We buy equipment for the robotics courses of the state universities, through one framework tender. We need a full-size humanoid robot on two legs, for teaching and research on walking and whole-body motion.

1. Quantity: 400 robots a year.
2. Size: 1.73 m tall when standing, to work at furniture made for people.
3. Movement: 31 driven axes. The knees must bend by at least 120° for a deep crouch.
4. Mass: 55 kg with batteries, so that two people can lift it.
5. Load: 3 kg on each hand with the arm stretched out level. It must also rise from a crouch with both loads. The hands needn't grip; they push, point and carry boxes between them.
6. Supply: batteries of 48 V nominal, and never more than 60 V anywhere. One charge lasts for an hour of walking. One person changes the batteries without tools.
7. Stopping: one button on the body and one by radio. No single failed contact may keep the drives powered.
8. Lifting: our gantries have two plugs of 34 mm diameter, 220 mm apart. A 6 mm cross pin locks each plug, 7 mm above its lower end. The robot must hang from them.
9. Surroundings: dry rooms with level floors, 10 to 35 °C.
10. Leads: none may hang loose along the arms or legs, where they would catch on laboratory furniture.
11. Openness: students must see how it works. Leave the trunk, neck and head largely uncovered, with fixing points for covers that we may add later.
12. Repair: our technicians exchange any driven joint with hand tools. We want few kinds of spare joint, since each university keeps its own stock.
13. Cost: a middle-priced product. We compare bids on price together with repair over the years of use.

# The design

**What the legs and arms must hold**

I add up the parts at about 62 kg. With 6 kg on the hands that is 68 kg, or 667 N.

- One-leg stance: the hip lies 123 mm off the middle. 667 × 0.123 = 82 N m at hip roll.
- Crouch: the 413 mm shin leans 35°, so the knee is 0.24 m ahead of the ankle. That is 80 N m a knee on two legs, and 160 N m on one.
- Standing on the toe: 667 × 0.19 = 127 N m at the ankle.
- Arm level: 3 kg at 0.636 m gives 19 N m. The arm's own weight adds about 13 (estimate), so 32 N m.

**Decisions**

1. **Sharing out 31 axes.** Each leg gets six, which place a foot in any position and direction. Each arm gets seven, so the elbow can move while the hand stays. The waist has three and the neck two.

2. **Three drive sizes and one bought actuator.** A single size would be the simplest spare. But large drives in place of the medium and small ones would add (1.38 − 0.63) × 13 + (1.38 − 0.32) × 6 = 16 kg in motors, gears and bearings alone.

| Drive | Where | Rated / peak, N m |
|---|---|---|
| Large, 100 mm | hip pitch, hip roll, knee (6) | 111 / 313 |
| Medium, 80 mm | hip yaw, ankles, waist, shoulders (13) | 34 / 97 |
| Small, 60 mm | upper arm, elbow, forearm (6) | 14 / 41 |
| Bought, 42 mm | wrists, neck (6) | 6 / 18 |

3. **Three gear stages, hollow.** The large motor peaks at 5.9 N m. Two stages of 4:1 would give 5.9 × 16 × 0.94 = 89 N m, too little for a knee on one leg. Three give 58:1. A crossed roller bearing carries the link. A screwed clamp ring draws bearing and reducer onto a rib in the turned 7075 housing, and four keys hold the torque, so bonds carry only the motor's torque. A chosen shim takes up the stack's tolerance.

4. **Hips that leave room for the trunk cable.** Both pitch drives lie in one milled pelvis, back to back. Canted 15° down and out, their caps' upper edges stand about 43 mm apart, and the cable comes down there. A cast link carries the roll drive. Below it, a needle thrust bearing of 85 × 110 mm takes the body's weight at hip yaw.

5. **Forks at hip roll and knee.** A single cheek would stand 45 mm off the leg's middle and load the output bearing with 667 × 0.045 = 30 N m at every step. So a fork holds each drive by a dowelled hub on the output and a 6905 bearing opposite.

6. **Ankles driven from the calf.** One medium drive at the ankle peaks at 97 N m, short of 127. Two in the calf, with 35 mm cranks and rods 43 mm behind the ankle, give 2 × 97 × 43/35 = 238 N m in pitch. In roll they are rated 43 N m against 667 × 0.048 = 32. These figures hold with the cranks level. Side by side, two 80 mm drives would need over 160 mm; stacked, they fit a calf 98 mm wide. The waist uses the same linkage with its drives side by side, rated 80 N m in pitch. Two stretched arms need 64.

7. **Cast legs, turned arms.** Thigh and shin are curved, hollow shells with 4 mm walls, partly open at the back. Milling would turn most of a large block into chips, so they are sand cast in A356-T6 round one core. The arms are round, so their tubes are turned from 6061.

8. **An open trunk.** Two milled 6061 side frames join waist, shoulders and top plate. Between them lie two battery bays, and a chest plate across their front edges holds power board and computers. Its two lower windows show the waist's cranks but would let hands in, so a clear 2 mm guard shuts them and runs down to where the platform swings. The side frames' lowest front openings have floors for the same reason. Spare threads in frames, waist, elbows, neck column and head plates take later covers.

9. **Passive hands.** Moulded ABS shells shut round silicone fingers. Powered fingers would add axes that nobody asked for.

10. **Stopping and braking energy.** Two relays in series feed the drives. Each has its own loop through the button and the radio receiver, and a watchdog drops both. Above 56.5 V a chopper sends braking energy to a resistor. At 58 V, and when its supply goes, each of our drivers shorts its motor's phases.

11. **Leads through the joints.** One lead of loose, fine cores runs down each limb from driver to driver, through the hollow drives. It shows in slots at hip, knee, shoulder, elbow and wrist.

**Making 400 a year**

- Drive housings, flanges, shafts, shields and caps: turned, then milled or drilled. Every bore is open to one end.
- Pelvis, yokes, cradles, frames and forks: milled from block or plate, with corner radii for the cutter.
- Thigh, shin, hip link: sand cast with draft, heat treated, machined at the seats.
- Foot, chest and head plates: laser cut.
- Waist guard: milled from clear polycarbonate sheet.
- Covers, shoes, battery cases: injection moulded with draft.
- Thigh panel, pack grip, light bar holder, board guard: PA12 powder printing, which needs no mould.
- Fingers, thumbs, soles: moulded silicone and rubber.
- Pins and heel shafts: heat-treated 42CrMo4.
- Bought: motors, reducers, bearings, actuators, cells, computers, camera, display.

**Assembly and service**

1. Build each drive on the bench: gears and output from the front, motor and board from behind.
2. Fit the hip pitch drives in the pelvis, then hip links and roll drives.
3. Build each thigh with its yaw drive and yoke, and close the yoke round the roll drive.
4. Build each shin with knee, ankle drives and foot, and close the thigh's fork round the knee.
5. Fit waist drum, platform, cross and cradle, then frames, bays, top plate, and chest plate with the waist guard.
6. Add arms from the shoulder outward, then neck and head.
7. For service, the hub's large dowels have an M4 thread for a puller. Most drives have one lead soldered to their board, so its contacts must be released from the next plug.

**Check against the brief**

- 400 a year: the processes suit it, but it means 10,000 own drives; line capacity not costed.
- Height: met, 1,729 mm.
- Axes and knee: met, 31 and 140°.
- Mass: missed, about 62 kg against 55. Drives make up about half. So 7 kg, and what the missing guards add, must come out of motors, gears, castings and frames, worked out against the loads above; thinner housings and walls alone can't give it.
- 3 kg on a level arm: to be tested. The shoulder needs 32 of 34 N m. The elbow needs about 14, all of its rating, so long holds may overheat it.
- Pushing, pointing and carrying boxes: to be tested. The squeeze that holds a box between the hands adds to the arms' load, and has yet to be worked out.
- Rising from a crouch: to be tested. The knee needs 80 of 111 N m, but hips and waist must also hold the trunk and both loads while it leans forward; their torques must be worked out first.
- Under 60 V: to be tested. Full packs give 13 × 4.2 = 54.6 V. At 56.5 V the chopper takes 56.5² / 2.2 = 1.45 kW, and hard braking may bring more. So at 58 V each of our drivers shorts its motor's phases, which leaves that energy in the windings; their heating, and whether the rail then stays under 60 V, are to be tested. The six bought actuators can bring 6 × 18 N m × 12.6 rad/s = 1.36 kW. The chopper matches that power, but its resistor bears only 500 J a pulse, or 500 / 1,360 = 0.37 s of it, and its 10 A fuse may blow. The energy of their longest braking must be worked out, and resistor and fuse enlarged if they can't take it.
- One hour of walking: to be tested. 983 Wh at an estimated 830 W gives 1.2 h.
- Battery change: to be tested. Two finger latches need no tools, but while both hands press them a foam pad must push the pack off its plug.
- Stop: the two relays meet the single-fault need on paper; to be tested. There are no brakes, so the robot sinks when power goes. The shorted phases slow the sinking. A capacitor on each driver's board keeps their switches on without supply; for how long, and how much it helps, is to be tested. As the robot can still topple and its arms can strike, people must stand farther off than it can fall, or out of its limbs' reach with a gantry's plugs locked in its sockets.
- Gantry: the fit is met, with 35 mm sockets 220 mm apart and 6.5 mm pin holes. The pull goes through the top plate and its four M5 screws into the side frames; a lifting test must prove that path, also for the jolt of a caught fall.
- Dry rooms, 35 °C: to be tested. One fan cools the pelvis; the limbs' drives have none.
- Leads: met on the limbs, though a short piece lies bare at each wrist. They twist with the joints and are wearing parts; life to be tested. The head's cable hangs in a loop behind the neck.
- Openness: met. Trunk, neck and head are open. Neck column and head plates have M3 threads too, since a later cover would else have nothing to hold it there. The head's board is bare on top, and open linkages can pinch fingers. The waist has its clear guard in front, but guarding it behind is missed: fingers can enter the cradle's slot, 50 mm wide, and reach the rods, and as the trunk leans back, the platform's rear upright closes the slot's height from 31 to about 10 mm. A clear guard on the cradle's spare threads must shut it, bulge past the upright and let the leads pass. Guarding the ankles is missed too: clear guards must cover their cranks, and the rods down to where the heel swings, at some extra mass. The rods' eyes swing out to 46 mm from the calf's middle, about as far as its own outline there, so such a guard must bulge past it and still clear the thigh in a deep crouch. Its shape and fixing have to be worked out. At the ankles' linkage, behind the waist, and below the waist's guard, hands must keep off while the drives have power.
- Repair: five kinds of joint, since the hip pitch drive has a housing of its own, and the soldered leads differ from place to place; exchange time to be tested.
- Cost: not costed. Both the price and the repair over the years of use must be worked out before a bid.

Other weak spots: the crank pins see 2,770 N × 9.2 mm / 50 mm³ = 510 MPa at peak torque, so their fatigue life is to be tested. Near the ends of ankle and waist pitch, less roll is left. The controller limits each leg to 60 A, so two large drives can't give peak torque at full speed together.

The model below still lacks the ankle guards, the guard behind the waist and the saving of mass. All three hold up its release, and so do the tests of the shorted phases.

design.py (build123d, millimetres) builds the pieces and their assembly, and ends with product, the parts list, where each made piece names the folder of its shop programs. Its other words: bodies: what moves as one, the first standing still; joins: how the copies of a body hold; joints: a tree, each at 0 in the pose drawn; loops: pins that close a linkage; couples: gears, screws, belts and cables; cables: drawn only; order: each copy with the way it comes from, and how far; show: about six seconds of the product at work; yearly: how many are made in a year; spec: the ratings, loads, sizes and flows of such a product; drives: what moves each axis; tools: tool points with their payload; balances: it walks, flies, swims or balances. Part 1 of 7:

FILE: design.py
"""A 1.73 m battery-powered humanoid with 31 driven axes. It faces +y; its right is +x."""
import math
from bisect import bisect
from collections import defaultdict
from contextlib import contextmanager
from dataclasses import dataclass
from functools import cache
from itertools import accumulate, groupby

from build123d import *


# ================================================================ sizes
# ---------------------------------------------------------------- skeleton and pose
HIP_X, HIP_ROLL_Z, HIP_YAW_Z = 123, 848, 772
HIP_PITCH_X, HIP_PITCH_Z, HIP_CANT = 86, 914, 15
KNEE_Y, KNEE_Z, KNEE_BEND = 33, 492, 10
ANKLE_Z = 80
WAIST_YAW_Z, WAIST_Z = 1048, 1082
SHOULDER_PITCH_X, SHOULDER_X, SHOULDER_Y, SHOULDER_UP = 162, 210, 7, 286  # up from the waist pivot
ARM_BACK, ARM_OUT, ELBOW_BEND = 18, 7, 44  # degrees
ARM_YAW, UPPER_ARM, ELBOW_AHEAD = 148, 283, 12
FOREARM_ROLL, FOREARM, WRIST = 148, 194, 49
NECK_YAW_UP, NECK_PITCH_UP = 51, 186  # from the top plate
RANGES = {  # degrees from the pose as drawn; positive is forward or outward
    "hip pitch": (-145, 165), "hip roll": (-25, 90), "hip yaw": (-155, 155), "knee": (-KNEE_BEND, 140 - KNEE_BEND), "ankle pitch": (-50, 30), "ankle roll": (-20, 20),
    "waist yaw": (-120, 120), "waist roll": (-20, 20), "waist pitch": (-30, 30), "neck yaw": (-60, 60), "neck pitch": (-25, 25),
    "shoulder pitch": (ARM_BACK - 160, ARM_BACK + 160), "shoulder roll": (-10 - ARM_OUT, 150 - ARM_OUT), "arm yaw": (-150, 150),
    "elbow": (-ELBOW_BEND, 135 - ELBOW_BEND), "forearm roll": (-150, 150), "wrist": (-90, 90)}
MASS, HAND_PAYLOAD = 55, 3  # kg
TRUNK_CABLE, LEG_CABLE, SHIN_CABLE, ARM_CABLE, HEAD_CABLE, CLIP_DROP = 10.5, 6.5, 5, 4, 9, 12

# ---------------------------------------------------------------- threads and fits
PITCH = {2: 0.4, 2.5: 0.45, 3: 0.5, 4: 0.7, 5: 0.8, 6: 1.0}  # ISO metric coarse
CLEAR = {2.5: 2.9, 3: 3.4, 4: 4.5, 5: 5.5, 6: 6.6}  # ISO 273 medium
COUNTERBORE = {2.5: 5.2, 3: 6.5, 4: 7.8, 5: 10.5, 6: 11}
COUNTERSINK, SUNK_HEADS = {3: 6.9, 5: 11.8}, {3: (6.7, 2), 5: (11.2, 3)}  # ISO 10642: head and key; it lies a little under the surface
PILOT = 2.3  # for 2.9 tapping screws in plastic
LEAD = 0.4  # lead-in on bores, spigots and shaft ends
BOND, SLIDE = 0.05, 0.1  # play of a bonded seat, and of a large one that is slid in
PRESS, BEARING_FIT, FLOAT = 0.03, 0.01, 0.2  # interference of a pin; a ball bearing is so tight on its shaft and so loose in its seat; end play of a second bearing
DOWEL_FIT = 0.02  # a dowel is so tight in one piece and so loose in the other
CAST_WALL, CAST_STOCK, PLASTIC_WALL = 4, 2, 2
DRAFT, SHELL_DRAFT = 0.6, 1.5  # degrees, on the packs and on the other mouldings

# ---------------------------------------------------------------- joint drives: z = 0 is the output face, the drive lies toward -z
SEAL_W, ENCODER_T, WAVE_T = 4, 3.5, 0.7  # the last is the wave washer's fitted height
TRACK_BACK = 0.2  # the rotor's encoder ring lies so much further from the board than the output's, since its sensor is taller
NIP, RIB_STEP, KEY_D = 0.1, 4, 4  # the clamp ring's gap to the housing; the step that the reducer sits on; its half-round keys
SHIM_T = 0.3  # in the middle of its range: each shim is chosen to the measured stack
SHIELD_T, PAD_T, BOARD_T, BOARD_ROOM = 1.5, 0.5, 1.6, 5.5
CAP_T, CAP_FLANGE, CAP_HOLE, IDLER_FLOOR = 1.5, 2, 14, 3.5
PLUG_LENGTH, HOLDER_LENGTH = 10, 8  # how much of a socket's length is its plug; the holder of the soldered lead
STAGE_EFFICIENCY, GEAR_PLAY, CAGE, CAGE_POST = 0.97, 0.2, (60, 2.8), 6  # the ring behind the large reducer's last planets: outside, thickness
BOSS_H, SPLINE_LENGTH, SPLINE_RIB = 4, 7.5, 2  # the carrier's three drive bosses; the sun gear's shank and its six half-round ribs
BUSH_FLANGE, BUSH_LIP, BUSH_PLAY, BUSH_PRESS = (1.2, 0.8), 1, 0.1, 0.08  # the cable tube's rear bearing: its flange is so much wider, and so thick
TUBE_SEAT = 10  # the length over which it is bonded in the output flange
ROTOR_HOLES = (33, 8)  # lighten the large rotor: circle, diameter
COLLAR_Z, REAR_COLLAR_Z = -22, -58  # radial M5 that hold a large drive in its link
COLLAR_ANGLES = tuple(22.5 + 45 * k for k in range(8))
REAR_ANGLES, BOARD_ANGLES, CARRIER_ANGLES, PHASE_ANGLE, THERMISTOR_ANGLE = (45, 135, 225, 315), (90, 210, 330), (0, 120, 240), 270, 32
MOUNT_ANGLES = OUTPUT_ANGLES = (30, 90, 150, 210, 270, 330)
MOUNT_T, MOUNT_SCREW = 4, 14  # the plate that a medium or small drive is screwed to; its screws pass the clamp ring


@dataclass(frozen=True)
class Stage:
    """One planetary stage with a fixed ring gear."""
    module: float
    sun: int
    ring: int
    planets: int
    face: float
    plate: float  # room for its carrier

    ratio = property(lambda g: 1 + g.ring / g.sun)
    sun_d = property(lambda g: g.module * g.sun)
    ring_d = property(lambda g: g.module * g.ring)
    width = property(lambda g: g.face + 2 * GEAR_PLAY)


@dataclass(frozen=True)
class Drive:
    name: str
    d: float  # housing
    proud: float  # output face ahead of the clamp ring
    motor: tuple  # stator outside, stack, length over windings, stator bore, rotor bore, bare rim
    torque: tuple  # motor: rated N m, peak N m, rpm
    stages: tuple  # from the motor to the output
    roller: tuple  # crossed roller bearing: bore, outside, width, rollers' circle
    seal: tuple  # bore, outside
    gear: tuple  # reducer: outside, length ahead of the windings
    bearings: tuple  # of the rotor: front, rear
    shank: float  # of the first sun gear
    tube: tuple  # cable tube: outside, bore
    output: tuple  # bolt circle, thread, thread depth
    dowels: tuple  # on the output's bolt circle: diameter, length, depth in the flange, angles
    carrier: tuple  # bolt circle, screw, length, depth of the head's seat, drive boss
    clamp: tuple  # clamp ring: bolt circle, screw, length, angles
    mount: float  # bolt circle of six M3 in the front face
    rear: tuple  # bolt circle, screw
    cap_d: float
    board: tuple  # diameter, bolt circle, middle hole
    encoders: tuple  # outside of the output's ring; inside and outside of the rotor's
    leads: tuple  # phase leads: radius, degrees apart, diameter
    socket: tuple  # with its plug: long, wide, high, radius of the plug's end, peak amps
    grams: tuple  # stack, windings, magnets, outer ring, inner ring, reducer case, carrier, sun

    body = property(lambda s: s.d - SLIDE)
    front = property(lambda s: -s.proud)
    roller_front = property(lambda s: s.front - SEAL_W)
    clamp_back = property(lambda s: s.roller_front - 1)
    face = property(lambda s: s.clamp_back - NIP)
    gear_front = property(lambda s: s.roller_front - s.roller[2])
    gear_back = property(lambda s: s.gear_front - s.gear[1])
    rib = property(lambda s: s.gear_back + 2.5)
    gear_end = property(lambda s: s.gear_front - sum(g.width + g.plate for g in s.stages))
    nose = property(lambda s: s.gear_end - 0.5 - BALL_BEARINGS[s.bearings[0]][2])
    tip = property(lambda s: s.gear_end - 0.3)
    hollow = property(lambda s: s.tube[0] + 1)
    overhang = property(lambda s: (s.motor[2] - s.motor[1]) / 2)
    stack_front = property(lambda s: s.gear_back - 1 - s.overhang)
    stack_back = property(lambda s: s.stack_front - s.motor[1])
    back = property(lambda s: s.stack_back - s.overhang - 2.5)
    cap_seat = property(lambda s: s.back - SHIELD_T)
    board_z = property(lambda s: s.cap_seat - 1.5 - PAD_T)
    encoder_z = property(lambda s: s.board_z + 1.5)
    bearing_z = property(lambda s: s.encoder_z + ENCODER_T + 1.5)
    recess = property(lambda s: s.encoders[2] + 1.4)  # in the end shield, round the encoders
    plug_z = property(lambda s: s.board_z - BOARD_T - s.socket[2] / 2)
    end = property(lambda s: s.board_z - BOARD_T - BOARD_ROOM - CAP_T)
    bearing = property(lambda s: s.bearings[1])
    shaft = property(lambda s: BALL_BEARINGS[s.bearing][0])
    nose_d = property(lambda s: BALL_BEARINGS[s.bearings[0]][0])
    tube_end = property(lambda s: s.board_z - BOARD_T + FLOAT)
    carrier_thread = property(lambda s: BOSS_H + s.stages[-1].plate)
    phase_angles = property(lambda s: [PHASE_ANGLE + k * s.leads[1] for k in (1, 0, -1)])
    socket_r = property(lambda s: s.socket[3] - s.socket[0] / 2)
    holder_r = property(lambda s: s.socket[3] - HOLDER_LENGTH / 2)
    ratio = property(lambda s: math.prod(g.ratio for g in s.stages))
    gain = property(lambda s: s.ratio * STAGE_EFFICIENCY ** len(s.stages))
    rated = property(lambda s: int(s.torque[0] * s.gain))
    peak = property(lambda s: int(s.torque[1] * s.gain))
    speed = property(lambda s: int(6 * s.torque[2] / s.ratio))


LARGE = Drive("Large", d=100, proud=1, motor=(85, 20, 31, 63, 51, 2.2), torque=(2.1, 5.9, 3450),
              stages=(Stage(0.5, 30, 90, 4, 3, 1.5), Stage(0.5, 30, 90, 5, 7, 3), Stage(0.8, 33, 87, 5, 9.5, 2)),
              roller=(50, 80, 13, 64.3), seal=(60, 68), gear=(80, 13), bearings=(6704, 6802), shank=14, tube=(9.5, 8.5), output=(39, 6, 11.5), dowels=(6, 16, 8, (60, 180, 300)),
              carrier=(39, 4, 12, 7, 8), clamp=(90, 4, 10, COLLAR_ANGLES), mount=0, rear=(92.5, 3), cap_d=82, board=(76, 62, 11), encoders=(21, 31, 36),
              leads=(35, 27, 2.4), socket=(20, 22, 5.4, 32, 60), grams=(253, 158, 170, 157, 113, 192, 204, 133))
MEDIUM = Drive("Medium", d=80, proud=6, motor=(70, 10, 20, 51, 40, 2), torque=(0.75, 2.1, 4500),
               stages=(Stage(0.4, 42, 90, 4, 2, 1.2), Stage(0.5, 36, 100, 4, 2.6, 1.2), Stage(0.6, 30, 98, 4, 5, 1.7)),
               roller=(40, 65, 10, 52), seal=(50, 58), gear=(65, 10), bearings=(6704, 6803), shank=16, tube=(13, 12), output=(31, 4, 9.2), dowels=(4, 12, 7, (60, 300)),
               carrier=(31, 4, 12, 9, 7), clamp=(73, 2.5, 8, range(0, 360, 60)), mount=73, rear=(75, 2.5), cap_d=68, board=(63, 52, 14.5), encoders=(24, 31, 36),
               leads=(29, 21, 1.8), socket=(18, 14, 5.4, 30, 40), grams=(89, 103, 72, 93, 67, 86, 72, 44))
SMALL = Drive("Small", d=60, proud=6, motor=(50, 14, 22, 35, 26, 1.6), torque=(0.42, 1.2, 4500),
              stages=(Stage(0.5, 30, 66, 3, 1.8, 1.2), Stage(0.5, 30, 74, 4, 2, 1.2), Stage(0.5, 32, 78, 5, 4.5, 1.7)),
              roller=(25, 41, 8, 32), seal=(30, 37), gear=(46, 13), bearings=(6702, 6801), shank=10.5, tube=(7.5, 6.5), output=(23, 3, 7), dowels=(3, 10, 5, (60, 300)),
              carrier=(17, 2.5, 10, 9, 5), clamp=(52, 2.5, 8, CARRIER_ANGLES), mount=52, rear=(55, 2.5), cap_d=50, board=(46, 39, 9), encoders=(18, 27, 32),
              leads=(20, 34, 1.4), socket=(14, 11, 5, 22, 20), grams=(69, 43, 49, 25, 20, 62, 26, 28))

# bought hollow actuator of wrists and neck, about its middle
SERVO_D, SERVO_HALF, SERVO_PROUD, SERVO_FLANGE, SERVO_BORE = 42, 28, 4.5, 24, 7
SERVO_MOUNT, SERVO_OUTPUT, SERVO_LIP = 35, 17, 2.5  # four M2.5, six M3, the plate that it is screwed to
SERVO_RATED, SERVO_PEAK, SERVO_SPEED = 6, 18, 720

# ---------------------------------------------------------------- pelvis and hips
HIP_RING_D, HIP_RING_Z, HIP_RING_PCD, HIP_HUB_Z = 118, (-27, -17), 109, -47  # the flange of the hip pitch drive's housing
HIP_PILOT_Z, HIP_DOWEL_ANGLES = -33, (112.5, 247.5)
AIR_INLETS, AIR_OUTLETS, AIR_INLET, AIR_HOLE = ((30, -18), (-30, -18)), ((50, 30), (-50, 30), (0, 0), (0, 16), (0, 32), (0, 48)), 14, 12  # in the pelvis's back and front
PELVIS_TOP, PELVIS_BOTTOM, PELVIS_HALF = 980 - HIP_PITCH_Z, 866 - HIP_PITCH_Z, 59
FAN_BOX, FAN_BOX_RIM = (38.5, 84, -44, 64.5), 30.5  # half width, rear face, bottom, top; where its lower rim ends
FAN_UP, FAN_SIDE, FAN_DEPTH, FAN_PITCH, FAN_SEAT, FAN_BOX_SCREWS = 29, 50, 10, 40, 6.5, ((32, 55), (32, 1))
IMU_SCREWS, IMU_CABLE = ((-17, 0), (17, 0)), 14
DRUM_D, DRUM_HALF, DRUM_OUTPUT = 110, 38, 40  # the sleeve round a large drive at hip roll and knee
HIP_NOTCH, HIP_COLLAR = 127.5, (15, -30, -75, -120)  # degrees from the pitch axis
HIP_POCKET = (26, -25, 27, 8)  # half width, bottom, top, floor
LOAD_RING, HIP_COVER_SCREW = (26, 49.5, 2), (30, 33, 12)  # bore, outside, thickness; the seat of the screw's head
HIP_COVER, HIP_COVER_WINDOW = (58, 34, 52, 106, 80), (46, 15, 7)  # radius, half width, the slope of its straight run, that run's length, degrees round the drum; place on the run, long, wide
HIP_COVER_TAIL, HIP_COVER_TIP = -77, (14, 12, 24)  # where it ends; half width at the ring, and degrees by which its sides spread along the run, and splay
HIP_COVER_SKIRT = ((-106, 54.2), (-90, 54.6, 30), (-62, 53, 80), (-36, 51.5, 40), (-19, 55.7))  # the lower edge of its sides: along the run, from the roll axis
HIP_LINK_ROWS = ((-13, -55, 55, 55, 2), (0, -55, 55, 55, 2), (12, -62, 48, 47, 2.4), (26, -72, 37, 40, 3.2), (45, -80, 22, 37, 4), (65, -80, 6, 36, 4), (84, -70, -11, 34, 4))
CHEEK_IN, CHEEK_SEAT, CHEEK_BORE, CHEEK_RECESS = 41, 49, 54, 76  # the fork round a drum
HUB_D, HUB_T, HUB_PCD, CABLE_SLOT, HUB_DOWEL = 73, 3, 63, 7, (5, 10)
PULL_DOWEL = (20, 4, 6)  # long; the puller's thread and its depth
IDLER_BEARING, IDLER_MOUTH, IDLER_LIP = 6905, 19, 1.5  # the spigot's bore where it shows; what holds the bearing in its ring
SPIGOT_D, SPIGOT_BORE, SPIGOT_FLANGE, SPIGOT_PCD = 18, 13, (45, 2.6), 36.5
YOKE_HALF, YOKE_BASE_T, YOKE_TAB, YOKE_WELL = 37, 9, 29, (53, 6)  # the wells for the shell's screws: outer end, half width
THRUST, YOKE_DISC_T = (85, 110, 6), 6  # AXK 85110 between two AS washers, and the yoke's round foot on it
YOKE_ROWS = ((-56, 54.5, 55.5, 3.7), (3, 55.5, 56.5, 3.7), (38, 62.5, 62, 2.8), (77, 69, 68.5, 2.2))  # down from the roll axis, half width, half depth, fullness
YOKE_SIDE, YOKE_VENTS = -39, (((-30, -26), (-62, -46)), ((26, 30), (-62, -46)), ((-30, 30), (-75, -71)))  # the slots are on the inner side

# ---------------------------------------------------------------- thigh, shin and foot; heights from the knee
THIGH_TOP, THIGH_D, THIGH_BORE, THIGH_PCD = 262, 137, 112, 124
THIGH_ROWS = ((-59, -15, 15, 37, 2), (-56, -24, 24, 44, 2.3), (-50, -35, 35, 50, 2.8), (-40, -46, 46, 53, 3.5), (-24, -56, 56, 55, 4.4), (0, -61, 61, 55, 5), (40, -60, 59, 55, 4),
              (95, -64, 54, 58, 2.7), (150, -77, 53, 65, 2.2), (205, -92, 47, 69, 2.05), (240, -99, 40, 69, 2), (THIGH_TOP + 4, -102, 35, 68, 2))  # height, rear, front, half width, fullness
THIGH_SCOOP = ((-110, 208), (-62, 194, 40), (-29, 153, 70), (-32, 96, 150), (-66, 20))  # the rear edge of the side walls
THIGH_PANEL = ((-29, 150), (0, 82))  # the flat of the bulkhead
THIGH_VENT = ((5, 160, 3), (44, 160, 3), (35, 189, 16), (5, 190, 3))
PANEL_SCREWS = ((36, 29), (-36, 29), (28, -29), (-28, -29))
LEG_CONNECTOR, BRANCH_FUSE, CONNECTOR_DEPTH = ((-18, 18), (-6, 18)), ((-16, 16), (-19, -8)), 10  # on the panel's back, within the bulkhead's window
SHIN_TOP, SHIN_TOP_T, KNEE_CABLE_X, KNEE_DOWEL_X = -62, 8, 30, 10
KNEE_FOOT_HALF, KNEE_FOOT_SCREWS, KNEE_FOOT_LEAN, KNEE_FOOT_GRIP = 35, (23, 26), 45, 10  # the four screws cross the foot's face at these places
KNEE_GROOVES, KNEE_GROOVE, KNEE_GROOVE_END, GROOVE_CUTTER = (10, 4.2), (2, 0.8), -38, 50  # count and pitch; width and depth
KNEE_VENT_X, KNEE_VENT_ANGLES, KNEE_DRAIN_X = -26.5, (225, 255, 285), 32.5  # a row of holes on the inner side; one at the rear of each edge
SHIN_ROWS = ((-440, -72, -2, 34, 5), (-412, -74, -3, 34, 5), (-380, -76, -1, 35, 5), (-305, -78, 14, 39, 4.5), (-262, -80, 27, 46, 4.6), (-222, -80, 35, 48, 5),
             (-140, -76, 42, 49, 5), (-112, -69, 47, 47, 4.4), (-82, -60, 51, 40, 4), (SHIN_TOP + 4, -56, 53, 38, 3.5))
SHIN_RIM = ((-34, -50), (-34, -73, 3), (-4, -85, 14), (-6, -150, 200), (-18, -228, 150), (-31, -272, 30), (-52, -290, 14), (-52, -400))  # the open back
SHIN_BAR, SHIN_WEB_X = ((-2, 3), (-95, -79)), (14, 18)  # the bar holds the service socket
ANKLE_DRIVE_Y, ANKLE_DRIVE_Z = -42, (-140, -222)
CRADLE_SEAT, CRADLE_EAR_X, CRADLE_EAR_Z, CRADLE_EAR_T = -15, 34, (-103, -181, -259), 6
SHIN_RIBS, SHIN_RIB = (-121, -161, -201, -241), (38, 3.5)  # on the side walls: heights; inner edge, thickness
CRANK, CRANK_T, CRANK_D = 35, 8, 42
ROD_D, ROD_END, ROD_BALL, NUT_T, ROD_SWING = 10, 30, 14, 3, 24  # barrel; ball's centre to the stud's end; width over the ball's necks
LINK_BAR, LINK_EYE, LINK_NECK, LINK_CRANK = 10, (22, 17, 5), (18, 34), (55, 5)  # an ankle rod: square; its eyes' outside, bore, width; where the necks swell; height and depth of its crank
HEEL_BACK, HEEL_HALF, HEEL_EAR = 43, 15, 5
ROD_PIN, END_PLAY, HEEL_SPACER_D, SPACER_PLAY = 8, 0.2, 14, 0.14  # the pins stop so far short of the balls' ends, for their screws to clamp
CRANK_BOSS, CRANK_PIN_ROOT, CRANK_PIN_HEAD, CRANK_PIN_FILLET, CRANK_WASHER = 22, 12, (16, 1.5), 1.5, (8.4, 20, 2)
PIN_D, PIN_JOURNAL, PIN_TAIL, PIN_HEAD, BUSH_D, BUSH_LENGTH = 10, 10, (9, 13), (18, 2.5), 12, 6
CROSS_W, FORK_IN, FORK_OUT = 18, 25, 33
TRUNK_HOLE, CROSS_HOLE_Y = 15, -1.5  # in the waist's cross and platform; the cross's lies clear of its front pin
ANKLE_UPRIGHTS, WAIST_UPRIGHTS, UPRIGHT_T = (-26, 26), (-45, 29), 7  # outer faces
SOLE_T, SOLE_LIP, FOOT_PLATE_T = 9, 3.2, 8
SOLE_EDGE = ((0, 3.5), (1.5, 1.2), (4.5, 0), (30, 0.5))  # height, set back
SHOE_ROWS = ((-96, 44, 76), (-48, 45, 77), (-25, 44, 73), (5, 41, 69), (45, 40, 61), (90, 41, 51), (125, 42, 42), (184, 42, 34))  # along the foot, half width, top
SHOE_HEEL, SHOE_TOE, SHOE_WALL = 40, 50, 2.4
SHOE_MOUTH = ((-76, 90), (-73, 73, 8), (-47, 43, 5), (0, 45, 25), (30, 56, 20), (42, 90))
SOLE_WING, SOLE_SLOT = ((-64, 5), (-34, 27, 25), (20, 27, 30), (58, 5)), (-7, 17, 46, 4)
BRACKET_SCREWS, SHOE_SCREWS = ((8, -38), (-8, -38), (8, 22), (-8, 22)), ((0, -72), (22, 110), (-22, 110))

# ---------------------------------------------------------------- waist and torso; heights from the waist pivot
WAIST_DRUM_D, WAIST_DRUM_BORE, WAIST_PCD, WAIST_RING_D, WAIST_RING_H = 100, 86, 93, 124, 16
SCALLOP = (3, 8.5, 17)  # in the drum, between its screws: the wall that is left, corner radius, degrees from a screw
PLATFORM_D, PLATFORM_T, WAIST_ROD = 116, 8, (41, -8)
RING_HOLE, UPRIGHT_CORNER, UPRIGHT_HOLE_Z = (260, -11.5), 11, -18  # the tapped hole in the ring's rim: degrees, height; the rear upright's top, and the hole under its pin
CRADLE_COVER_HOLES, FRAME_COVER_HOLES = ((36, 8, 4), (49, 10, 3), (0, 78, 5)), (68, 100)  # for a back cover: across, up, thread; in the side frames' rear edges
WAIST_DRIVE = (54, 21, 77)
CRADLE_BACK, CRADLE_TOP, CRADLE_SLOT = -38, 121, 42
CRADLE_WEB, CRADLE_SKIN, CRADLE_PAD = 5, 5, 84  # the front web's rear face; the V-shaped back plate; the pads for the side screws begin here
CRADLE_SCREWS, RAIL_SCREWS = ((-28, 110), (8, 110), (-28, 47), (8, 47)), ((-26, 32), (8, 32))
FRAME_IN, FRAME_T, FRAME_BACK, FRAME_FRONT, FRAME_BOTTOM, FRAME_TOP = 98, 10, -90, 80, 40, 344
LATTICE_Y, LATTICE_Z, LATTICE_PITCH, LATTICE_RIB, LATTICE_CORNER, FRAME_WEB = 45, 84, (52, 46), 2.6, 4.2, 2
FRAME_POCKETS = (((-29, 55), (13, 55), (-29, 98)), ((16, 57), (16, 102), (-28, 102)), ((-22, 142), (12, 132), (-8, 153), (13, 176), (-8, 199), (-22, 199)))
FRAME_WINDOW, FRAME_BOX, BOX_WALL, BOX_OUT = ((-76, -33), (180, 230)), ((-60, -27), (123, 164)), 2.5, 26  # behind the air duct; the open box under it
TOP_T, TOP_SCREWS, TOP_WING, TOP_EDGE, TOP_SKIN, APRON = 6, (-46, 62), 148, 3, 1.8, (-54, 3, 24)  # the apron's rear face, thickness and drop
APRON_GAPS = ((-47, -33), (1, 25))  # for the light bar's cable and the head's
HOIST_X, HOIST_RING, HOIST_FOOT, HOIST_PIN, HOIST_EAR = 110, (46, 35, 13), (29, 7, 4), 6.5, (-14, -14.5, 9)  # outside, bore, height; screws, radius, thickness; the left one's ear
CHEST_T, CHEST_SCREWS = 3, (56, 176, 330)
WAIST_GUARD, WAIST_GUARD_HOLES = ((-98, 98), (14, 126), 2), ((94, 34.5), 81.5)  # across, up, thickness; its four screws, about their middle's height
BARREL_END, BARREL_D, BARREL_PCD = 144, 100, 93
FLARE, FLARE_FOOT, FLARE_SUNK = 45, 94, 0.3  # the side frame sweeps out to the shoulder on this radius, from a circle of that radius
FLARE_TRIM = ((-100, 243), (-27, 243, 6.2), (-3, 231, 6.2), (-3, 180), (-100, 180))  # cleared for the air duct
FLARE_STEPS = ((49.5, 134), (54, 126), (60, 118), (68, 112), (79, 107), (88, 105))  # its hollow: radius, floor
FLARE_LIMIT = ((-77, 247), (70, 247), (70, 322, 0), (55, 324, 4), (55, 341), (-39, 341), (-39, 326, 4), (-57, 326), (-63, 313, 4), (-77, 313))
BAY_Z, BAY_H, BAY_HALF, BAY_BACK, BAY_FRONT, BAY_WALL = (171, 269), 98, 86.5, -93, 38, 2.5
BAY_SCREWS = ((-83, 35), (-83, -35), (-12, -39))
PACK_PLAY, PACK_FACE, PACK_BULGE = 0.5, (186, 96), 18
PACK_LAP, FACE_RIM, PACK_TRAVEL, PACK_GAP = 6, 1.7, 0.8, 5  # the face's rim laps the tub's collar; a latched pack can go so much further in; room ahead of it
PACK_KEY, EJECT_PAD = (-26, 32.5, 20, 7), ((-56, -4), (-22, 22), 7.5)  # across, up, long, high; the foam's free size
GRIP_HALF, GRIP_Z, GRIP_WELL, GRIP_DEPTH = 61, 4, (-37, 20), (0.5, 11)  # the grip's outside and inside lie so far under the pack's face
GRIP_LEDGE, GUARD_T = (14, 9), 1.5  # long, half high
BAY_FLANGE, PACK_PLUG, SOCKET_FLANGE, SOCKET_NOSE = 3.6, (13, 47), 3.5, 7  # the plug lies off centre, so that a pack upside down makes no contact
LATCH_Y, LATCH_Z, LATCH_HALF, LATCH_ARM, LATCH_BARB, LATCH_LEAN = -68, 16, 12, 35, 2.3, 0.1
CHIN_HALF, CHIN_BACK, CHIN_LOW, CHIN_GRIP, CHIN_SCREWS = 58, -97, 88, 2.1, ((-14, 113), (14, 113))
LIGHT_BAR = (58, -101, -84, (5, 17))  # half width, rear, front, heights over the upper bay
DUCT, DUCT_MOUTH, DUCT_SCREW = (-79, -26, 32, (167, 242)), (-58, -64), (-70.5, 30.5, 2.5)  # rear and front end, how far it stands out, heights; the slanted mouth's outer corner and lip; its screws and their tabs
POWER_BOARD, POWER_BOARD_Z, POWER_HOLES, SPACER = (184, 100), 178, (87, 39), 7
POWER_PLUGS = {"waist yaw": (32, -43), "waist": (51, -43), "arm": (76, 22), "neck": (-36, -10), "brake": (-59, 20), "motion": (12, 42), "vision": (-12, 42),
               "stop button": (48, 43), "stop receiver": (-33, -43), "light bar": (-50, 43), "stop monitor": (-31, 43), "buses": (30, 42), "trunk signals": (-2, -16), "thermostat": (-55, 36)}  # upright
SIGNAL_SOCKET_H, POWER_SOCKET_H = dict.fromkeys(("stop button", "stop receiver", "light bar"), 7) | {"thermostat": 6} | dict.fromkeys(("stop monitor", "buses", "trunk signals"), 4.2), 10  # JST XH, PH and GH; XT30
EDGE_PLUGS, PLUG_H, EDGE_PLUG_REACH = {"pack": (68, 41), "leg": (13, -41)}, 18, 24  # XT60 that lie flat at the board's edges, one to each side; how far the mated plugs reach
FUSE_PEGS = ((10.7, -27.75), (-15.3, -27.75))  # of the legs' fuse holders
BOARD_POSTS, BOARD_GUARD_T = ((0, -35), (0, 36)), 1  # behind the power board, where fuses and plugs are pushed in
RESISTOR, RESISTOR_AT, RESISTOR_HOLES = (15.5, 50, 16), (74, 298), ((10.7, 19.8), (-10.7, -19.8))  # the brake resistor, 50 W size
THERMOSTAT = (16, 4)  # on the resistor's back: long, high
MOTION_COMPUTER, MOTION_Z, MOTION_HOLES = (100, 70, 22), 290, (44, 29)
VISION_COMPUTER, VISION_Z, VISION_HOLES = (110, 90, 30), 178, (49, 39)
COMPUTER_FLANGE, STOP_BUTTON = 5, (74, 300)

# ---------------------------------------------------------------- arms
SHOULDER_DRUM_D, SHOULDER_OUTPUT, SHOULDER_BACK, SHOULDER_LID_PCD, SHOULDER_NECK = 90, 30, -34, 85, 25
SHOULDER_LID_ANGLES, LID_DOME, LID_WINDOW = (45, 110, 160, 200, 250, 315), (79, 13, 2.5), (23, 21)  # across, high, wall; where it begins, half its width
SHOULDER_EDGE, SHOULDER_COLLAR = 5, (58, 7)  # the drum's rounded front edge; the round end of its neck
UPPER_TUBE = (58, 95, 88, 3)  # top, diameter there, diameter at the seam; the plug's depth
SHOULDER_FLOOR, SHOULDER_CHEEK, SHOULDER_FILLET = 50, (12, 9), 3  # the floor's top; the cheek's thickness and its screws' grip
SHOULDER_POCKET, SHOULDER_CABLE = (58, 3), (6.5, 35.5, 16)  # under the floor: wide, what is left; the cable's hole, its place, and the slot that leads to it
TIE_PCD, TIE_ANGLES, TIE_LENGTH, TIE_SUNK = 74, (55, 135, 225, 305), 90, 5.5  # four M4 that draw the tube onto the floor
SHOULDER_COVER_ANGLES = (245, 295)  # tapped holes in the floor's rim
FOREARM_TUBE = (25, 78, 69, 45)
TUBE_WALL, CHEEK_T = 2.5, 6
TUBE_BAND = (7, 0.4)  # the band at each tube's foot: long, set back
FOREARM_ANGLES, FOREARM_PLUG = (75, 135, 180, 225, 285), (56, 3, 22)  # the elbow plate's plug: its top, its web, and where its front is cut off
STEM_D, STEM_BORE, STEM_END, STEM_SCREW_Z, STEM_ANGLES, ELBOW_NECK = 40, 33, 96, 86, (30, 90, 150), 18
ARM_COVER_ROWS = ((1, -44, 44, 44, 2), (30, -42.5, 43, 42, 2.05), (60, -39, 40.5, 39, 2.3), (84, -34.5, 37.5, 34, 2.8), (104, -31, 33, 30.5, 3.4), (133, -27.5, 28, 29.5, 3.5))  # down from the seam, rear, front, half width, fullness
ARM_COVER_SCOOP, COVER_RIBS = ((54, -36), (31, -59, 14), (30, -84, 14), (22.8, -97, 8), (22.2, -150)), ((12, 168, 192, 348), (106, 62), 1.8)  # room for the folded forearm; the ribs' angles, ends and thickness
ELBOW_D, ELBOW_OUTPUT, ELBOW_BACK, ELBOW_LOBE, ELBOW_GAP = 72, 32, 35, 19, 1  # the lobe's half width lies under the cover; the forearm's gap to the drum
ELBOW_CHEEK, ELBOW_FOOT = (30, 24), (-48.5, 4)  # the inner plate's radius and half its width at the foot; the foot's top, and how much thicker it is
ELBOW_COVER_HOLES, WRIST_COVER_HOLE = ((-14, -45, 4), (-5, 25, 2.5), (5, 25, 2.5)), 16  # in the elbow plate: ahead, up, thread; in the sides of the wrist fork's base
OUTER_CHEEK, OUTER_CHEEK_HOLES = ((25, 29), (-22, 13)), ((-17, -44), (5, -44))  # the short one under the drum: across, ahead; M3 for a cover
FOREARM_SLOPE, FOREARM_NOTCH = 28, 26.5  # the forearm's front slopes at 45 degrees from so far under the elbow, for its range; the notches for the plate's cheeks
WRIST_D, WRIST_CHEEK_T, WRIST_GAP = 47, 5, SERVO_HALF + BOND  # the last is half a fork's gap
HAND_SEAT, HAND_FORK_T, HAND_TONGUE = 37, 7, (3, 9, 72)  # the tongue's half thickness, half width and end
TONGUE_SCREWS, KNUCKLE_SCREWS, BOSS_FLOOR = ((0, -48), (0, -66)), ((-20, -104), (23, -114)), 2.5
PALM_ROWS = ((HAND_SEAT - 1, -25, 25, 17, 17, 3), (50, -27, 29, 16.5, 17, 3.6), (76, -35, 41, 15, 17, 5), (102, -41, 47, 13.5, 16, 5.5), (124, -43, 47, 12, 13.5, 5.5), (142, -43, 46, 11, 12, 5.5))  # down, rear, front, back, palm, fullness
KNUCKLES, FINGER_PITCH, FINGER_LENGTHS = (-30, 121, 5), 21, (68, 75, 75, 68)  # the little finger's place across and down, and the step to the next
FINGER_ROWS = ((0, -8.5, 8.5, 8.4), (0.2, -8.5, 8.5, 8.4), (0.5, -6, 10, 8.2), (0.78, 3, 17.5, 7.5), (1, 7.5, 20.5, 6.8))  # share of the length, back, palm side, half width
FINGER_ROOT = (5, 7, 5)  # half the neck, half the head, and the head's length
THUMB_AT, THUMB_TURN, THUMB_PEG = (18, 14, -84), 18, (6, 5, 0.7)  # its seat on the palm; the peg's half length, half width and barb
THUMB_ROWS = ((-18, -5, 9, 7), (0, -3, 16, 9.5), (20, 3, 22, 9.5), (44, 10, 27, 8.5), (70, 14, 28, 7.5))

# ---------------------------------------------------------------- neck and head; the head's from its pitch axis
NECK_BASE_D, NECK_BASE_PCD, NECK_FLANGE_D, NECK_COLUMN_D, NECK_COLUMN_H, NECK_TOP_PCD = 56, 66, 62, 40, 69, 50
COLUMN_VENTS, COLUMN_VENT, BASE_VENT = (21, 36, 51), (4, 11), (34, 4, 20, 3.8)  # heights; wide, long; height, high, the cutter and its depth
NECK_GAP, NECK_SIDE, NECK_WEB = (-12, 15), 22.5, (15, 35, 3)  # between the mount's uprights; the thinner one's outside; the braced web's half depth, height and ribs
FLANGE_SLOT = (8, 9, 3, 3)  # round the column's lower flange: height, long, wide, deep
COLUMN_COVER_ANGLES = (22.5, 157.5, 202.5, 337.5)  # tapped holes in the rims of both its flanges
HEAD_PLATE_T, HEAD_BACK, HEAD_FACE, HEAD_TOP, DECK_T = 5, -56, 68, 70, 3
DECK_SCREWS, FACE_SCREWS, POD_SCREWS = (-46, 56), (-18, 58), ((-34, 65), (11, 14))
HEAD_COVER_HOLES = ((62, 4), (38, -23), (24, 63))  # M3 through the head plates, for a cover
HEAD_BOARD, HEAD_BOARD_Y, HEAD_HOLES = (84, 96), -8, (23, 26)
CONVERTER, CONVERTER_Y, HEAD_SOCKET_H, HEAD_SOCKETS = (28, 29), 16, 14, ((-26, -38), (0, -38), (26, -38))
HUB_PLUGS = ((6, 43), (20, 43), (6, 33), (20, 33))
HEAD_PLUGS = {"right speaker": (8, -20), "left speaker": (-8, -20), "neck pitch": (0, 35), "display": (-4, 44)}  # under the board
FACE, DISPLAY_GAP = (50, 84, -28, 72), 2.3  # half width, front, bottom, top; from its outside to the display
CHIN, CHIN_WING = (41, 86, -72), ((26, -38, 6), (24, -62, 6), (14, -78.5, 2), (50, -76, 20))  # half width, front, bottom; the wings' outline
EAR, POD_IN, POD_CANT, POD_DRAFT = (63, -29, 22), 37, 15, 3  # the speaker's middle on the pod's face, which is turned to the rear
POD_OUTLINE, POD_FACET = ((-66, 58, 6), (-66, -4, 8), (-36, -28, 6), (17, -26, 5), (4, 4, 12), (4, 42, 8), (-13, 60, 6)), (-29, 38)  # the lower facet begins so far under the speaker, at this angle

# ---------------------------------------------------------------- standard parts
CAP_HEADS = {2.5: (4.5, 2), 3: (5.5, 2.5), 4: (7, 3), 5: (8.5, 4), 6: (10, 5)}  # ISO 4762: head, key
BUTTON_HEADS = {2.5: (4.7, 1.5, 1.5), 3: (5.7, 1.65, 2), 4: (7.6, 2.2, 2.5), 5: (9.5, 2.75, 3), 6: (10.5, 3.3, 4)}  # ISO 7380: head, height, key
BALL_BEARINGS = {6702: (15, 21, 4, 16.8), 6704: (20, 27, 4, 22.4), 6801: (12, 21, 5, 14.9), 6802: (15, 24, 5, 17.9), 6803: (17, 26, 5, 19.9), 6804: (20, 32, 7, 23.8),
                 6905: (25, 42, 9, 30.3)}  # bore, outside, width, inner ring's shoulder

# ================================================================ features that many pieces share
UP, DOWN = (Align.CENTER, Align.CENTER, Align.MIN), (Align.CENTER, Align.CENTER, Align.MAX)
ADD, CUT, KEEP = Mode.ADD, Mode.SUBTRACT, Mode.INTERSECT
X, Y, Z = Vector(1, 0, 0), Vector(0, 1, 0), Vector(0, 0, 1)
HERE, OVER, ABOUT = Location(), Rot(180, 0, 0), Rot(0, 0, 180)
BOTH = (1, -1)


def facing(point, normal, across=None):
    """A frame at the point, with its z along the normal."""
    return Location(Plane(point, x_dir=across, z_dir=normal))


def polar(radius, angle):
    return radius * math.cos(math.radians(angle)), radius * math.sin(math.radians(angle))


def circle_of(pcd, angles, z=0, at=HERE, flip=False):
    """Frames on a bolt circle; flip turns their z over."""
    return [at * Pos(*polar(pcd / 2, a), z) * (OVER if flip else HERE) for a in angles]


def round_about(d, angles, z=0, at=HERE):
    """Frames on the rim of a cylinder, looking outward."""
    return [at * Rot(0, 0, a) * Pos(d / 2, 0, z) * Rot(0, 90, 0) for a in angles]


def corners(half, at=HERE, z=0):
    return [at * Pos(i * half[0], j * half[1], z) for i in BOTH for j in BOTH]


def within(frame, spots):
    return [frame * spot for spot in spots]


def lifted(spots, by):
    return [spot * Pos(0, 0, by) for spot in spots]


def outline(points):
    """A face through points (u, v) or (u, v, corner radius)."""
    with BuildSketch() as sketch:
        Polygon(*[p[:2] for p in points], align=None)
        for u, v, radius in (p for p in points if len(p) > 2 and p[2]):
            fillet(sketch.vertices().sort_by_distance((u, v, 0))[0], radius)
    return sketch.sketch.face()


def rectangle(u, v, radius=0):
    return outline([(u[0], v[0], radius), (u[1], v[0], radius), (u[1], v[1], radius), (u[0], v[1], radius)])


def lobe(radius, points):
    """A circle about the origin, drawn out by its tangents to the points, which run anticlockwise."""
    first, last = (math.degrees(math.atan2(p[1], p[0]) + way * math.acos(radius / math.hypot(*p))) for p, way in ((points[0], -1), (points[-1], 1)))
    with BuildSketch() as sketch:
        with BuildLine():
            Polyline(polar(radius, first), *points, polar(radius, last))
            CenterArc((0, 0), radius, last, (first - last) % 360)
        make_face()
    return sketch.sketch.face()


def pedestal(radius, half, foot, base, blend):
    """A circle about the origin over a plinth from foot down to base, joined to it by a blend on each side."""
    centre = Vector(math.sqrt((radius + blend) ** 2 - (foot + blend) ** 2), foot + blend)
    u, v, _ = centre * (radius / (radius + blend))
    with BuildSketch() as sketch:
        with BuildLine():
            ThreePointArc((-u, v), (0, radius), (u, v))
            for i in BOTH:
                ThreePointArc((i * u, v), (i * (centre.X - blend), centre.Y), (i * centre.X, foot))
            Polyline((centre.X, foot), (half, foot), (half, base), (-half, base), (-half, foot), (-centre.X, foot))
        make_face()
    return sketch.sketch.face()


def mirrored(points):
    """An outline's right half, with its left half added."""
    return [*points, *((-p[0], *p[1:]) for p in points[::-1] if p[0])]


def round_pocket(centre, radius, limit, corner):
    """What lies in both a circle and an outline, with the corners that a cutter leaves."""
    with BuildSketch() as sketch:
        with Locations(centre):
            Circle(radius)
        add(outline(limit), mode=KEEP)
        offset(amount=-corner)
        offset(amount=corner)
    return sketch.sketch.face()


def prism(shape, plane, low, high, mode=ADD):
    face = outline(shape) if isinstance(shape, (tuple, list)) else shape
    extrude(plane.offset(min(low, high)) * face, abs(high - low), dir=plane.z_dir, mode=mode)


def along_x(shape, low, high, mode=ADD):
    """Extrudes an outline in (y, z)."""
    prism(shape, Plane.YZ, low, high, mode)


def along_y(shape, low, high, mode=ADD):
    """Extrudes an outline in (x, z)."""
    prism(shape, Plane.XZ, -low, -high, mode)


def along_z(shape, low, high, mode=ADD):
    prism(shape, Plane.XY, low, high, mode)


def tapered(shape, plane, start, end, mode=ADD, angle=SHELL_DRAFT):
    """Extrudes an outline with draft, so that it narrows from start to end."""
    face, way = plane.offset(start) * (outline(shape) if isinstance(shape, (tuple, list)) else shape), plane.z_dir * math.copysign(1, end - start)
    extrude(face if face.normal_at().dot(way) > 0 else -face, abs(end - start), dir=way, taper=angle, mode=mode)


def turned(profile, at=HERE, mode=ADD):
    """Revolves a half section of points (diameter, z) about the frame's z."""
    revolve(at * (Plane.XZ * outline([(p[0] / 2, *p[1:]) for p in profile])), Axis(at), mode=mode)


def block(x, y, z, mode=ADD):
    with Locations((sum(x) / 2, sum(y) / 2, sum(z) / 2)):
        Box(abs(x[1] - x[0]), abs(y[1] - y[0]), abs(z[1] - z[0]), mode=mode)


def disc(d, low, high, at=HERE, mode=ADD):
    with Locations(at * Pos(0, 0, min(low, high))):
        Cylinder(d / 2, abs(high - low), align=UP, mode=mode)


def posts(spots, d, depth, mode=ADD):
    """Cylinders from each frame down its z."""
    with Locations(*spots):
        Cylinder(d / 2, depth, align=DOWN, mode=mode)


def drill(spots, d, depth):
    posts(spots, d, depth, CUT)


def tap(spots, size, depth):
    """Blind tapped holes; the core drill runs two pitches deeper."""
    drill(lifted(spots, 0.5), size, depth + 0.5)
    drill(spots, round((size - PITCH[size]) * 20) / 20, depth + 2 * PITCH[size])


def pilots(spots, depth):
    """Moulded holes for tapping screws, with draft."""
    for spot in spots:
        turned([(0, 0), (PILOT + 0.1, 0), (PILOT + 0.1 - 2 * depth * math.tan(math.radians(DRAFT)), -depth), (0, -depth)], spot, CUT)


def pass_screws(spots, size, grip, sunk=0):
    """Clearance holes under screw heads that lie at the frames, counterbored if sunk."""
    drill(lifted(spots, 0.01), CLEAR[size], grip + 0.02)
    if sunk:
        drill(lifted(spots, sunk), COUNTERBORE[size], sunk)


def seat_dowels(spots, d, depth):
    """Blind reamed holes that grip their dowels; the drill runs deeper than the reamer."""
    drill(lifted(spots, 0.01), d - DOWEL_FIT, depth + 0.01)
    drill(spots, d - 0.2, depth + 1)


def pass_dowels(spots, d, depth):
    """Reamed holes that slide over their dowels."""
    drill(lifted(spots, 0.01), d + DOWEL_FIT, depth + 0.02)


def countersink(spots, grip, size=5):
    mouth, hole = COUNTERSINK[size], CLEAR[size]
    for spot in spots:
        turned([(0, 2), (mouth, 2), (mouth, 0), (hole, (hole - mouth) / 2), (hole, -grip), (0, -grip)], spot, CUT)


def sunk_heads(spots, size=5):
    """Where the heads lie in countersinks whose mouths are at the frames."""
    return lifted(spots, (SUNK_HEADS[size][0] - COUNTERSINK[size]) / 2)


def bore(d, depth, at):
    """A seat with a lead-in, from the frame down its z."""
    turned([(0, 0), (d + 2 * LEAD, 0), (d, -LEAD), (d, -depth), (0, -depth)], at, CUT)


def other_hand(piece):
    with BuildPart() as twin:
        add(mirror(piece, Plane.YZ, mode=Mode.PRIVATE))
    return twin.part


def ring_profile(inner, outer, low, high, lead=LEAD):
    return [(inner + 2 * lead, low), (outer - 2 * lead, low), (outer, low + lead), (outer, high - lead), (outer - 2 * lead, high),
            (inner + 2 * lead, high), (inner, high - lead), (inner, low + lead)]


def mount_screws(s, at):
    """Where the heads lie of the screws that hold a drive whose output face is at the frame."""
    return circle_of(s.mount, MOUNT_ANGLES, s.front + MOUNT_T, at)


def output_screws(s, at, grip):
    return circle_of(s.output[0], OUTPUT_ANGLES, grip, at)


def output_dowels(s, at, z=0):
    return circle_of(s.output[0], s.dowels[3], z, at)


def seat_output(s, at, grip, thick=None):
    """The holes for the screws and dowels of a link that lies on a drive's output; a link thicker than the grip is counterbored."""
    thick = thick or grip
    pass_screws(output_screws(s, at, grip), s.output[1], grip, sunk=thick - grip)
    pass_dowels(output_dowels(s, at, thick), s.dowels[0], thick)


def seat_drive(s, at, depth):
    """The pocket of a medium or small drive, the opening for its output, and its screws' holes."""
    disc(s.d, s.front, s.front - depth, at, CUT)
    disc(s.seal[0] + 2, s.front, s.front + MOUNT_T, at, CUT)
    pass_screws(mount_screws(s, at), 3, MOUNT_T)


def servo_screws(at):
    return circle_of(SERVO_MOUNT, REAR_ANGLES, SERVO_HALF - SERVO_PROUD + SERVO_LIP, at)


def seat_servo(at, depth):
    face = SERVO_HALF - SERVO_PROUD
    disc(SERVO_D + 2 * BOND, face, face - depth, at, CUT)
    disc(SERVO_FLANGE + 2, face, face + SERVO_LIP, at, CUT)
    pass_screws(servo_screws(at), 2.5, SERVO_LIP)

def flange_screws(at, grip):
    """Six screws in a wrist or neck actuator's output flange, and two in its rear flange."""
    return circle_of(SERVO_OUTPUT, OUTPUT_ANGLES, SERVO_HALF + grip, at), circle_of(SERVO_OUTPUT, (90, 270), SERVO_HALF + grip, at * OVER)


# ---------------------------------------------------------------- lofted bodies
def loft_section(x, y0, y1, z0, z1, n, mid, slope, side):
    """The outline across X at x, widest at height mid. n: 2 an ellipse, 6 nearly square. Both halves lean in from mid by slope, the draft."""
    y, half, edges = (y0 + y1) / 2, (y1 - y0) / 2, []
    for high in (z1 - mid, z0 - mid):
        lean = min(slope * abs(high), 0.6 * half)
        turns = [k * math.pi / 400 for k in range(401)]
        rise = [abs(math.sin(t)) ** (2 / n) if 0 < k < 400 else 0 for k, t in enumerate(turns)]
        fine = [Vector(x, y + (half - lean * r) * math.copysign(abs(math.cos(t)) ** (2 / n), math.cos(t)), mid + high * r) for t, r in zip(turns, rise)]
        run = [0, *accumulate((b - a).length for a, b in zip(fine, fine[1:]))]
        spots = [(bisect(run, s := run[-1] * k / 12) - 1, s) for k in range(1, 12)]
        points = [fine[0], *(fine[i] + (fine[i + 1] - fine[i]) * ((s - run[i]) / (run[i + 1] - run[i])) for i, s in spots), fine[-1]]
        ways = [Vector(0, -lean, way * high).normalized() * (run[-1] / 12) for way in (1, -1)]
        edges.append(Edge.make_spline(points, ways, parameters=list(range(13)), scale=False))
    return Wire([edges[0], Edge.make_line((x, y0, mid), (x, y1, mid))] if side else edges)


def rounded_end(row, depth, how):
    """Rows that close an end over depth: a "dome", a barrel about "z", or "flat" with an edge of that radius."""
    x, y0, y1, z0, z1, n, mid = row
    y, out = (y0 + y1) / 2, []
    for f in (0.12, 0.2, 0.3, 0.4, 0.5, 0.6, 0.7, 0.8, 0.87, 0.93, 0.97, 0.99, 1):
        fy, fz = {"dome": (f, f), "z": (f, 1 - (1 - f) ** 4 * 0.4), "flat": (1, 1)}[how]
        edge = abs(depth) * (1 - f) * (how == "flat")
        out.append((x + depth * (1 - math.sqrt(1 - f * f)), y + (y0 - y) * fy + edge, y + (y1 - y) * fy - edge, mid + (z0 - mid) * fz + edge, mid + (z1 - mid) * fz - edge, n, mid))
    return out


def even(rows):
    """Rows at even steps, on curves that pass through the given ones and never overshoot them."""
    steps = [math.hypot(b[0] - a[0], max(abs(v - u) for u, v in zip(a[1:5], b[1:5]))) for a, b in zip(rows, rows[1:])]
    rates = [[(v - u) / h for u, v in zip(a, b)] for a, b, h in zip(rows, rows[1:], steps)]
    slopes = [rates[0], *([2 * p * q / (p + q) if p * q > 0 else 0 for p, q in zip(a, b)] for a, b in zip(rates, rates[1:])), rates[-1]]
    out, count = [], min(max(round(sum(steps) / 12), 14), 36)
    for i in range(count):
        s, k = i * sum(steps) / (count - 1), 0
        while k < len(steps) - 1 and s > steps[k]:
            s, k = s - steps[k], k + 1
        t, h = s / steps[k], steps[k]
        out.append([(1 + 2 * t) * (1 - t) ** 2 * a + t * (1 - t) ** 2 * h * p + t * t * (3 - 2 * t) * b + t * t * (t - 1) * h * q
                    for a, b, p, q in zip(rows[k], rows[k + 1], slopes[k], slopes[k + 1])])
    return out


def laid(rows, wall=0, start=None, end=None):
    rows = [(*r, (r[3] + r[4]) / 2) for r in rows]
    if wall:
        near = [(rows[max(k - 1, 0)], rows[min(k + 1, len(rows) - 1)]) for k in range(len(rows))]
        rows = [(r[0], *(r[i] + wall * math.hypot(1, (b[i] - a[i]) / (b[0] - a[0])) * (1 if i % 2 else -1) for i in range(1, 5)), *r[5:]) for r, (a, b) in zip(rows, near)]
    for way, how in ((1, start), (-1, end)):
        first, rest = (rows[0], rows[1:]) if way > 0 else (rows[-1], rows[-2::-1])
        first = (first[0] + way * (wall if how else -bool(wall)), *first[1:])
        rows = ((rounded_end(first, way * max(how[0] - wall, 1), how[1]) if how else [first]) + rest)[::way]
    return even(rows)


@cache
def lofted(rows, plane, wall=0, start=None, end=None, half=False, draft=0):
    """A smooth solid along the plane's X through rows (x, y0, y1, z0, z1, n); with wall, the room inside it; with half, only what lies above its middle."""
    rows = [(*r[:6], r[6] - (half and bool(wall))) for r in laid(rows, wall, start, end)]
    return Solid.make_loft([LOFT_PLANES[plane] * loft_section(*r, math.tan(math.radians(draft)), half) for r in rows])


def both_ways(rows, middle=0):
    """Rows (x, y0, y1, half height, n) of a body that is alike on both sides."""
    return tuple((x, y0, y1, middle - half, middle + half, n) for x, y0, y1, half, n in rows)


LOFT_PLANES = {"up": Plane((0, 0, 0), Z, -X), "down": Plane((0, 0, 0), -Z, X), "down, across": Plane((0, 0, 0), -Z, Y),
               "out": Plane((0, 0, 0), X, -Y), "ahead": Plane((0, 0, 0), Y, Z)}


# ================================================================ standard parts
def make_screw(size, length, button=False):
    head, height, key = BUTTON_HEADS[size] if button else (CAP_HEADS[size][0], size, CAP_HEADS[size][1])
    crown = [(head, 0.15 * height), (0.88 * head, 0.45 * height), (0.45 * head, height)] if button else [(head, 0.9 * height), (0.9 * head, height)]
    with BuildPart() as screw:
        turned([(0, -length), (0.76 * size, -length), (size, 0.12 * size - length), (size, 0), (head, 0), *crown, (0, height)])
        with BuildSketch(Plane.XY.offset(height)):
            RegularPolygon(key / 2, 6, major_radius=False)
        extrude(amount=-0.55 * height, mode=CUT)
    return screw.part


def make_countersunk_screw(size, length):
    head, key = SUNK_HEADS[size]
    with BuildPart() as screw:  # ISO 10642
        turned([(0, -length), (0.8 * size, -length), (size, 0.1 * size - length), (size, (size - head) / 2), (head, 0), (0, 0)])
        with BuildSketch():
            RegularPolygon(key / 2, 6, major_radius=False)
        extrude(amount=-0.44 * size, mode=CUT)
    return screw.part


def make_tapping_screw(length):
    with BuildPart() as screw:  # pan head, 2.9
        turned([(0, -length), (0.6, -length), (2.9, 2.3 - length), (2.9, 0), (5.5, 0), (5.5, 1.4), (3.6, 2.4), (0, 2.4)])
        block((-1.4, 1.4), (-0.35, 0.35), (1.1, 2.4), CUT)
        block((-0.35, 0.35), (-1.4, 1.4), (1.1, 2.4), CUT)
    return screw.part


def make_lock_nut():
    with BuildPart() as nut:  # ISO 4035 M6
        with BuildSketch():
            RegularPolygon(5, 6, major_radius=False)
            Circle(3, mode=CUT)
        extrude(amount=NUT_T)
        turned([(0, 0), (10, 0), (12, 0.8), (12, NUT_T - 0.8), (10, NUT_T), (0, NUT_T)], mode=KEEP)
    return nut.part


def make_ring(inner, outer, width, lead=0.2):
    with BuildPart() as ring:
        turned(ring_profile(inner, outer, 0, width, lead))
    return ring.part


def make_dowel(d, length):
    with BuildPart() as dowel:  # ISO 2338, standing on z = 0
        turned([(0, 0), (0.8 * d, 0), (d, 0.1 * d), (d, length - 0.1 * d), (0.8 * d, length), (0, length)])
    return dowel.part


def make_pull_dowel():
    d, (length, thread, depth) = LARGE.dowels[0], PULL_DOWEL
    with BuildPart() as dowel:  # ISO 8735, with a thread for the puller
        add(make_dowel(d, length))
        tap([Pos(0, 0, length)], thread, depth)
    return dowel.part


def make_wave_washer(number):
    """Four waves, 0.2 higher than the room that they have."""
    outer, sheet, crest = BALL_BEARINGS[number][1] - 0.4, 0.2, WAVE_T
    wave = [(polar(outer / 2 - 1, a)[0], crest * (a % 90 == 0)) for a in range(0, 181, 45)]
    wave = [(outer, crest), *wave, (-outer, crest)]
    with BuildPart() as washer:
        along_y([*wave, *((x, z + sheet) for x, z in wave[::-1])], -outer, outer)
        disc(outer, -1, 2, mode=KEEP)
        disc(outer - 4, -1, 2, mode=CUT)
    return washer.part


def make_ball_bearing(number):
    return make_ring(*BALL_BEARINGS[number][:3], 0.3)


def ball_row(number, play=0):
    _, _, width, shoulder = BALL_BEARINGS[number]
    return ring_profile(shoulder - 1, shoulder + 2 + 2 * play, width / 2 - 1 - play, width / 2 + 1 + play, 0.3)


def make_inner_ring(number):
    inner, _, width, shoulder = BALL_BEARINGS[number]
    with BuildPart() as ring:
        turned(ring_profile(inner, shoulder, 0, width, 0.3))
        turned(ball_row(number))
    return ring.part


def make_outer_ring(number):
    _, outer, width, shoulder = BALL_BEARINGS[number]
    with BuildPart() as ring:
        turned(ring_profile(shoulder + 0.1, outer, 0, width, 0.3))
        turned(ball_row(number, 0.02), mode=CUT)
    return ring.part


def make_spacer():
    return make_ring(3.2, 6, SPACER)


def make_grommet(hole, length):
    return make_ring(hole - 1.8, hole - BOND, length, 0.3)
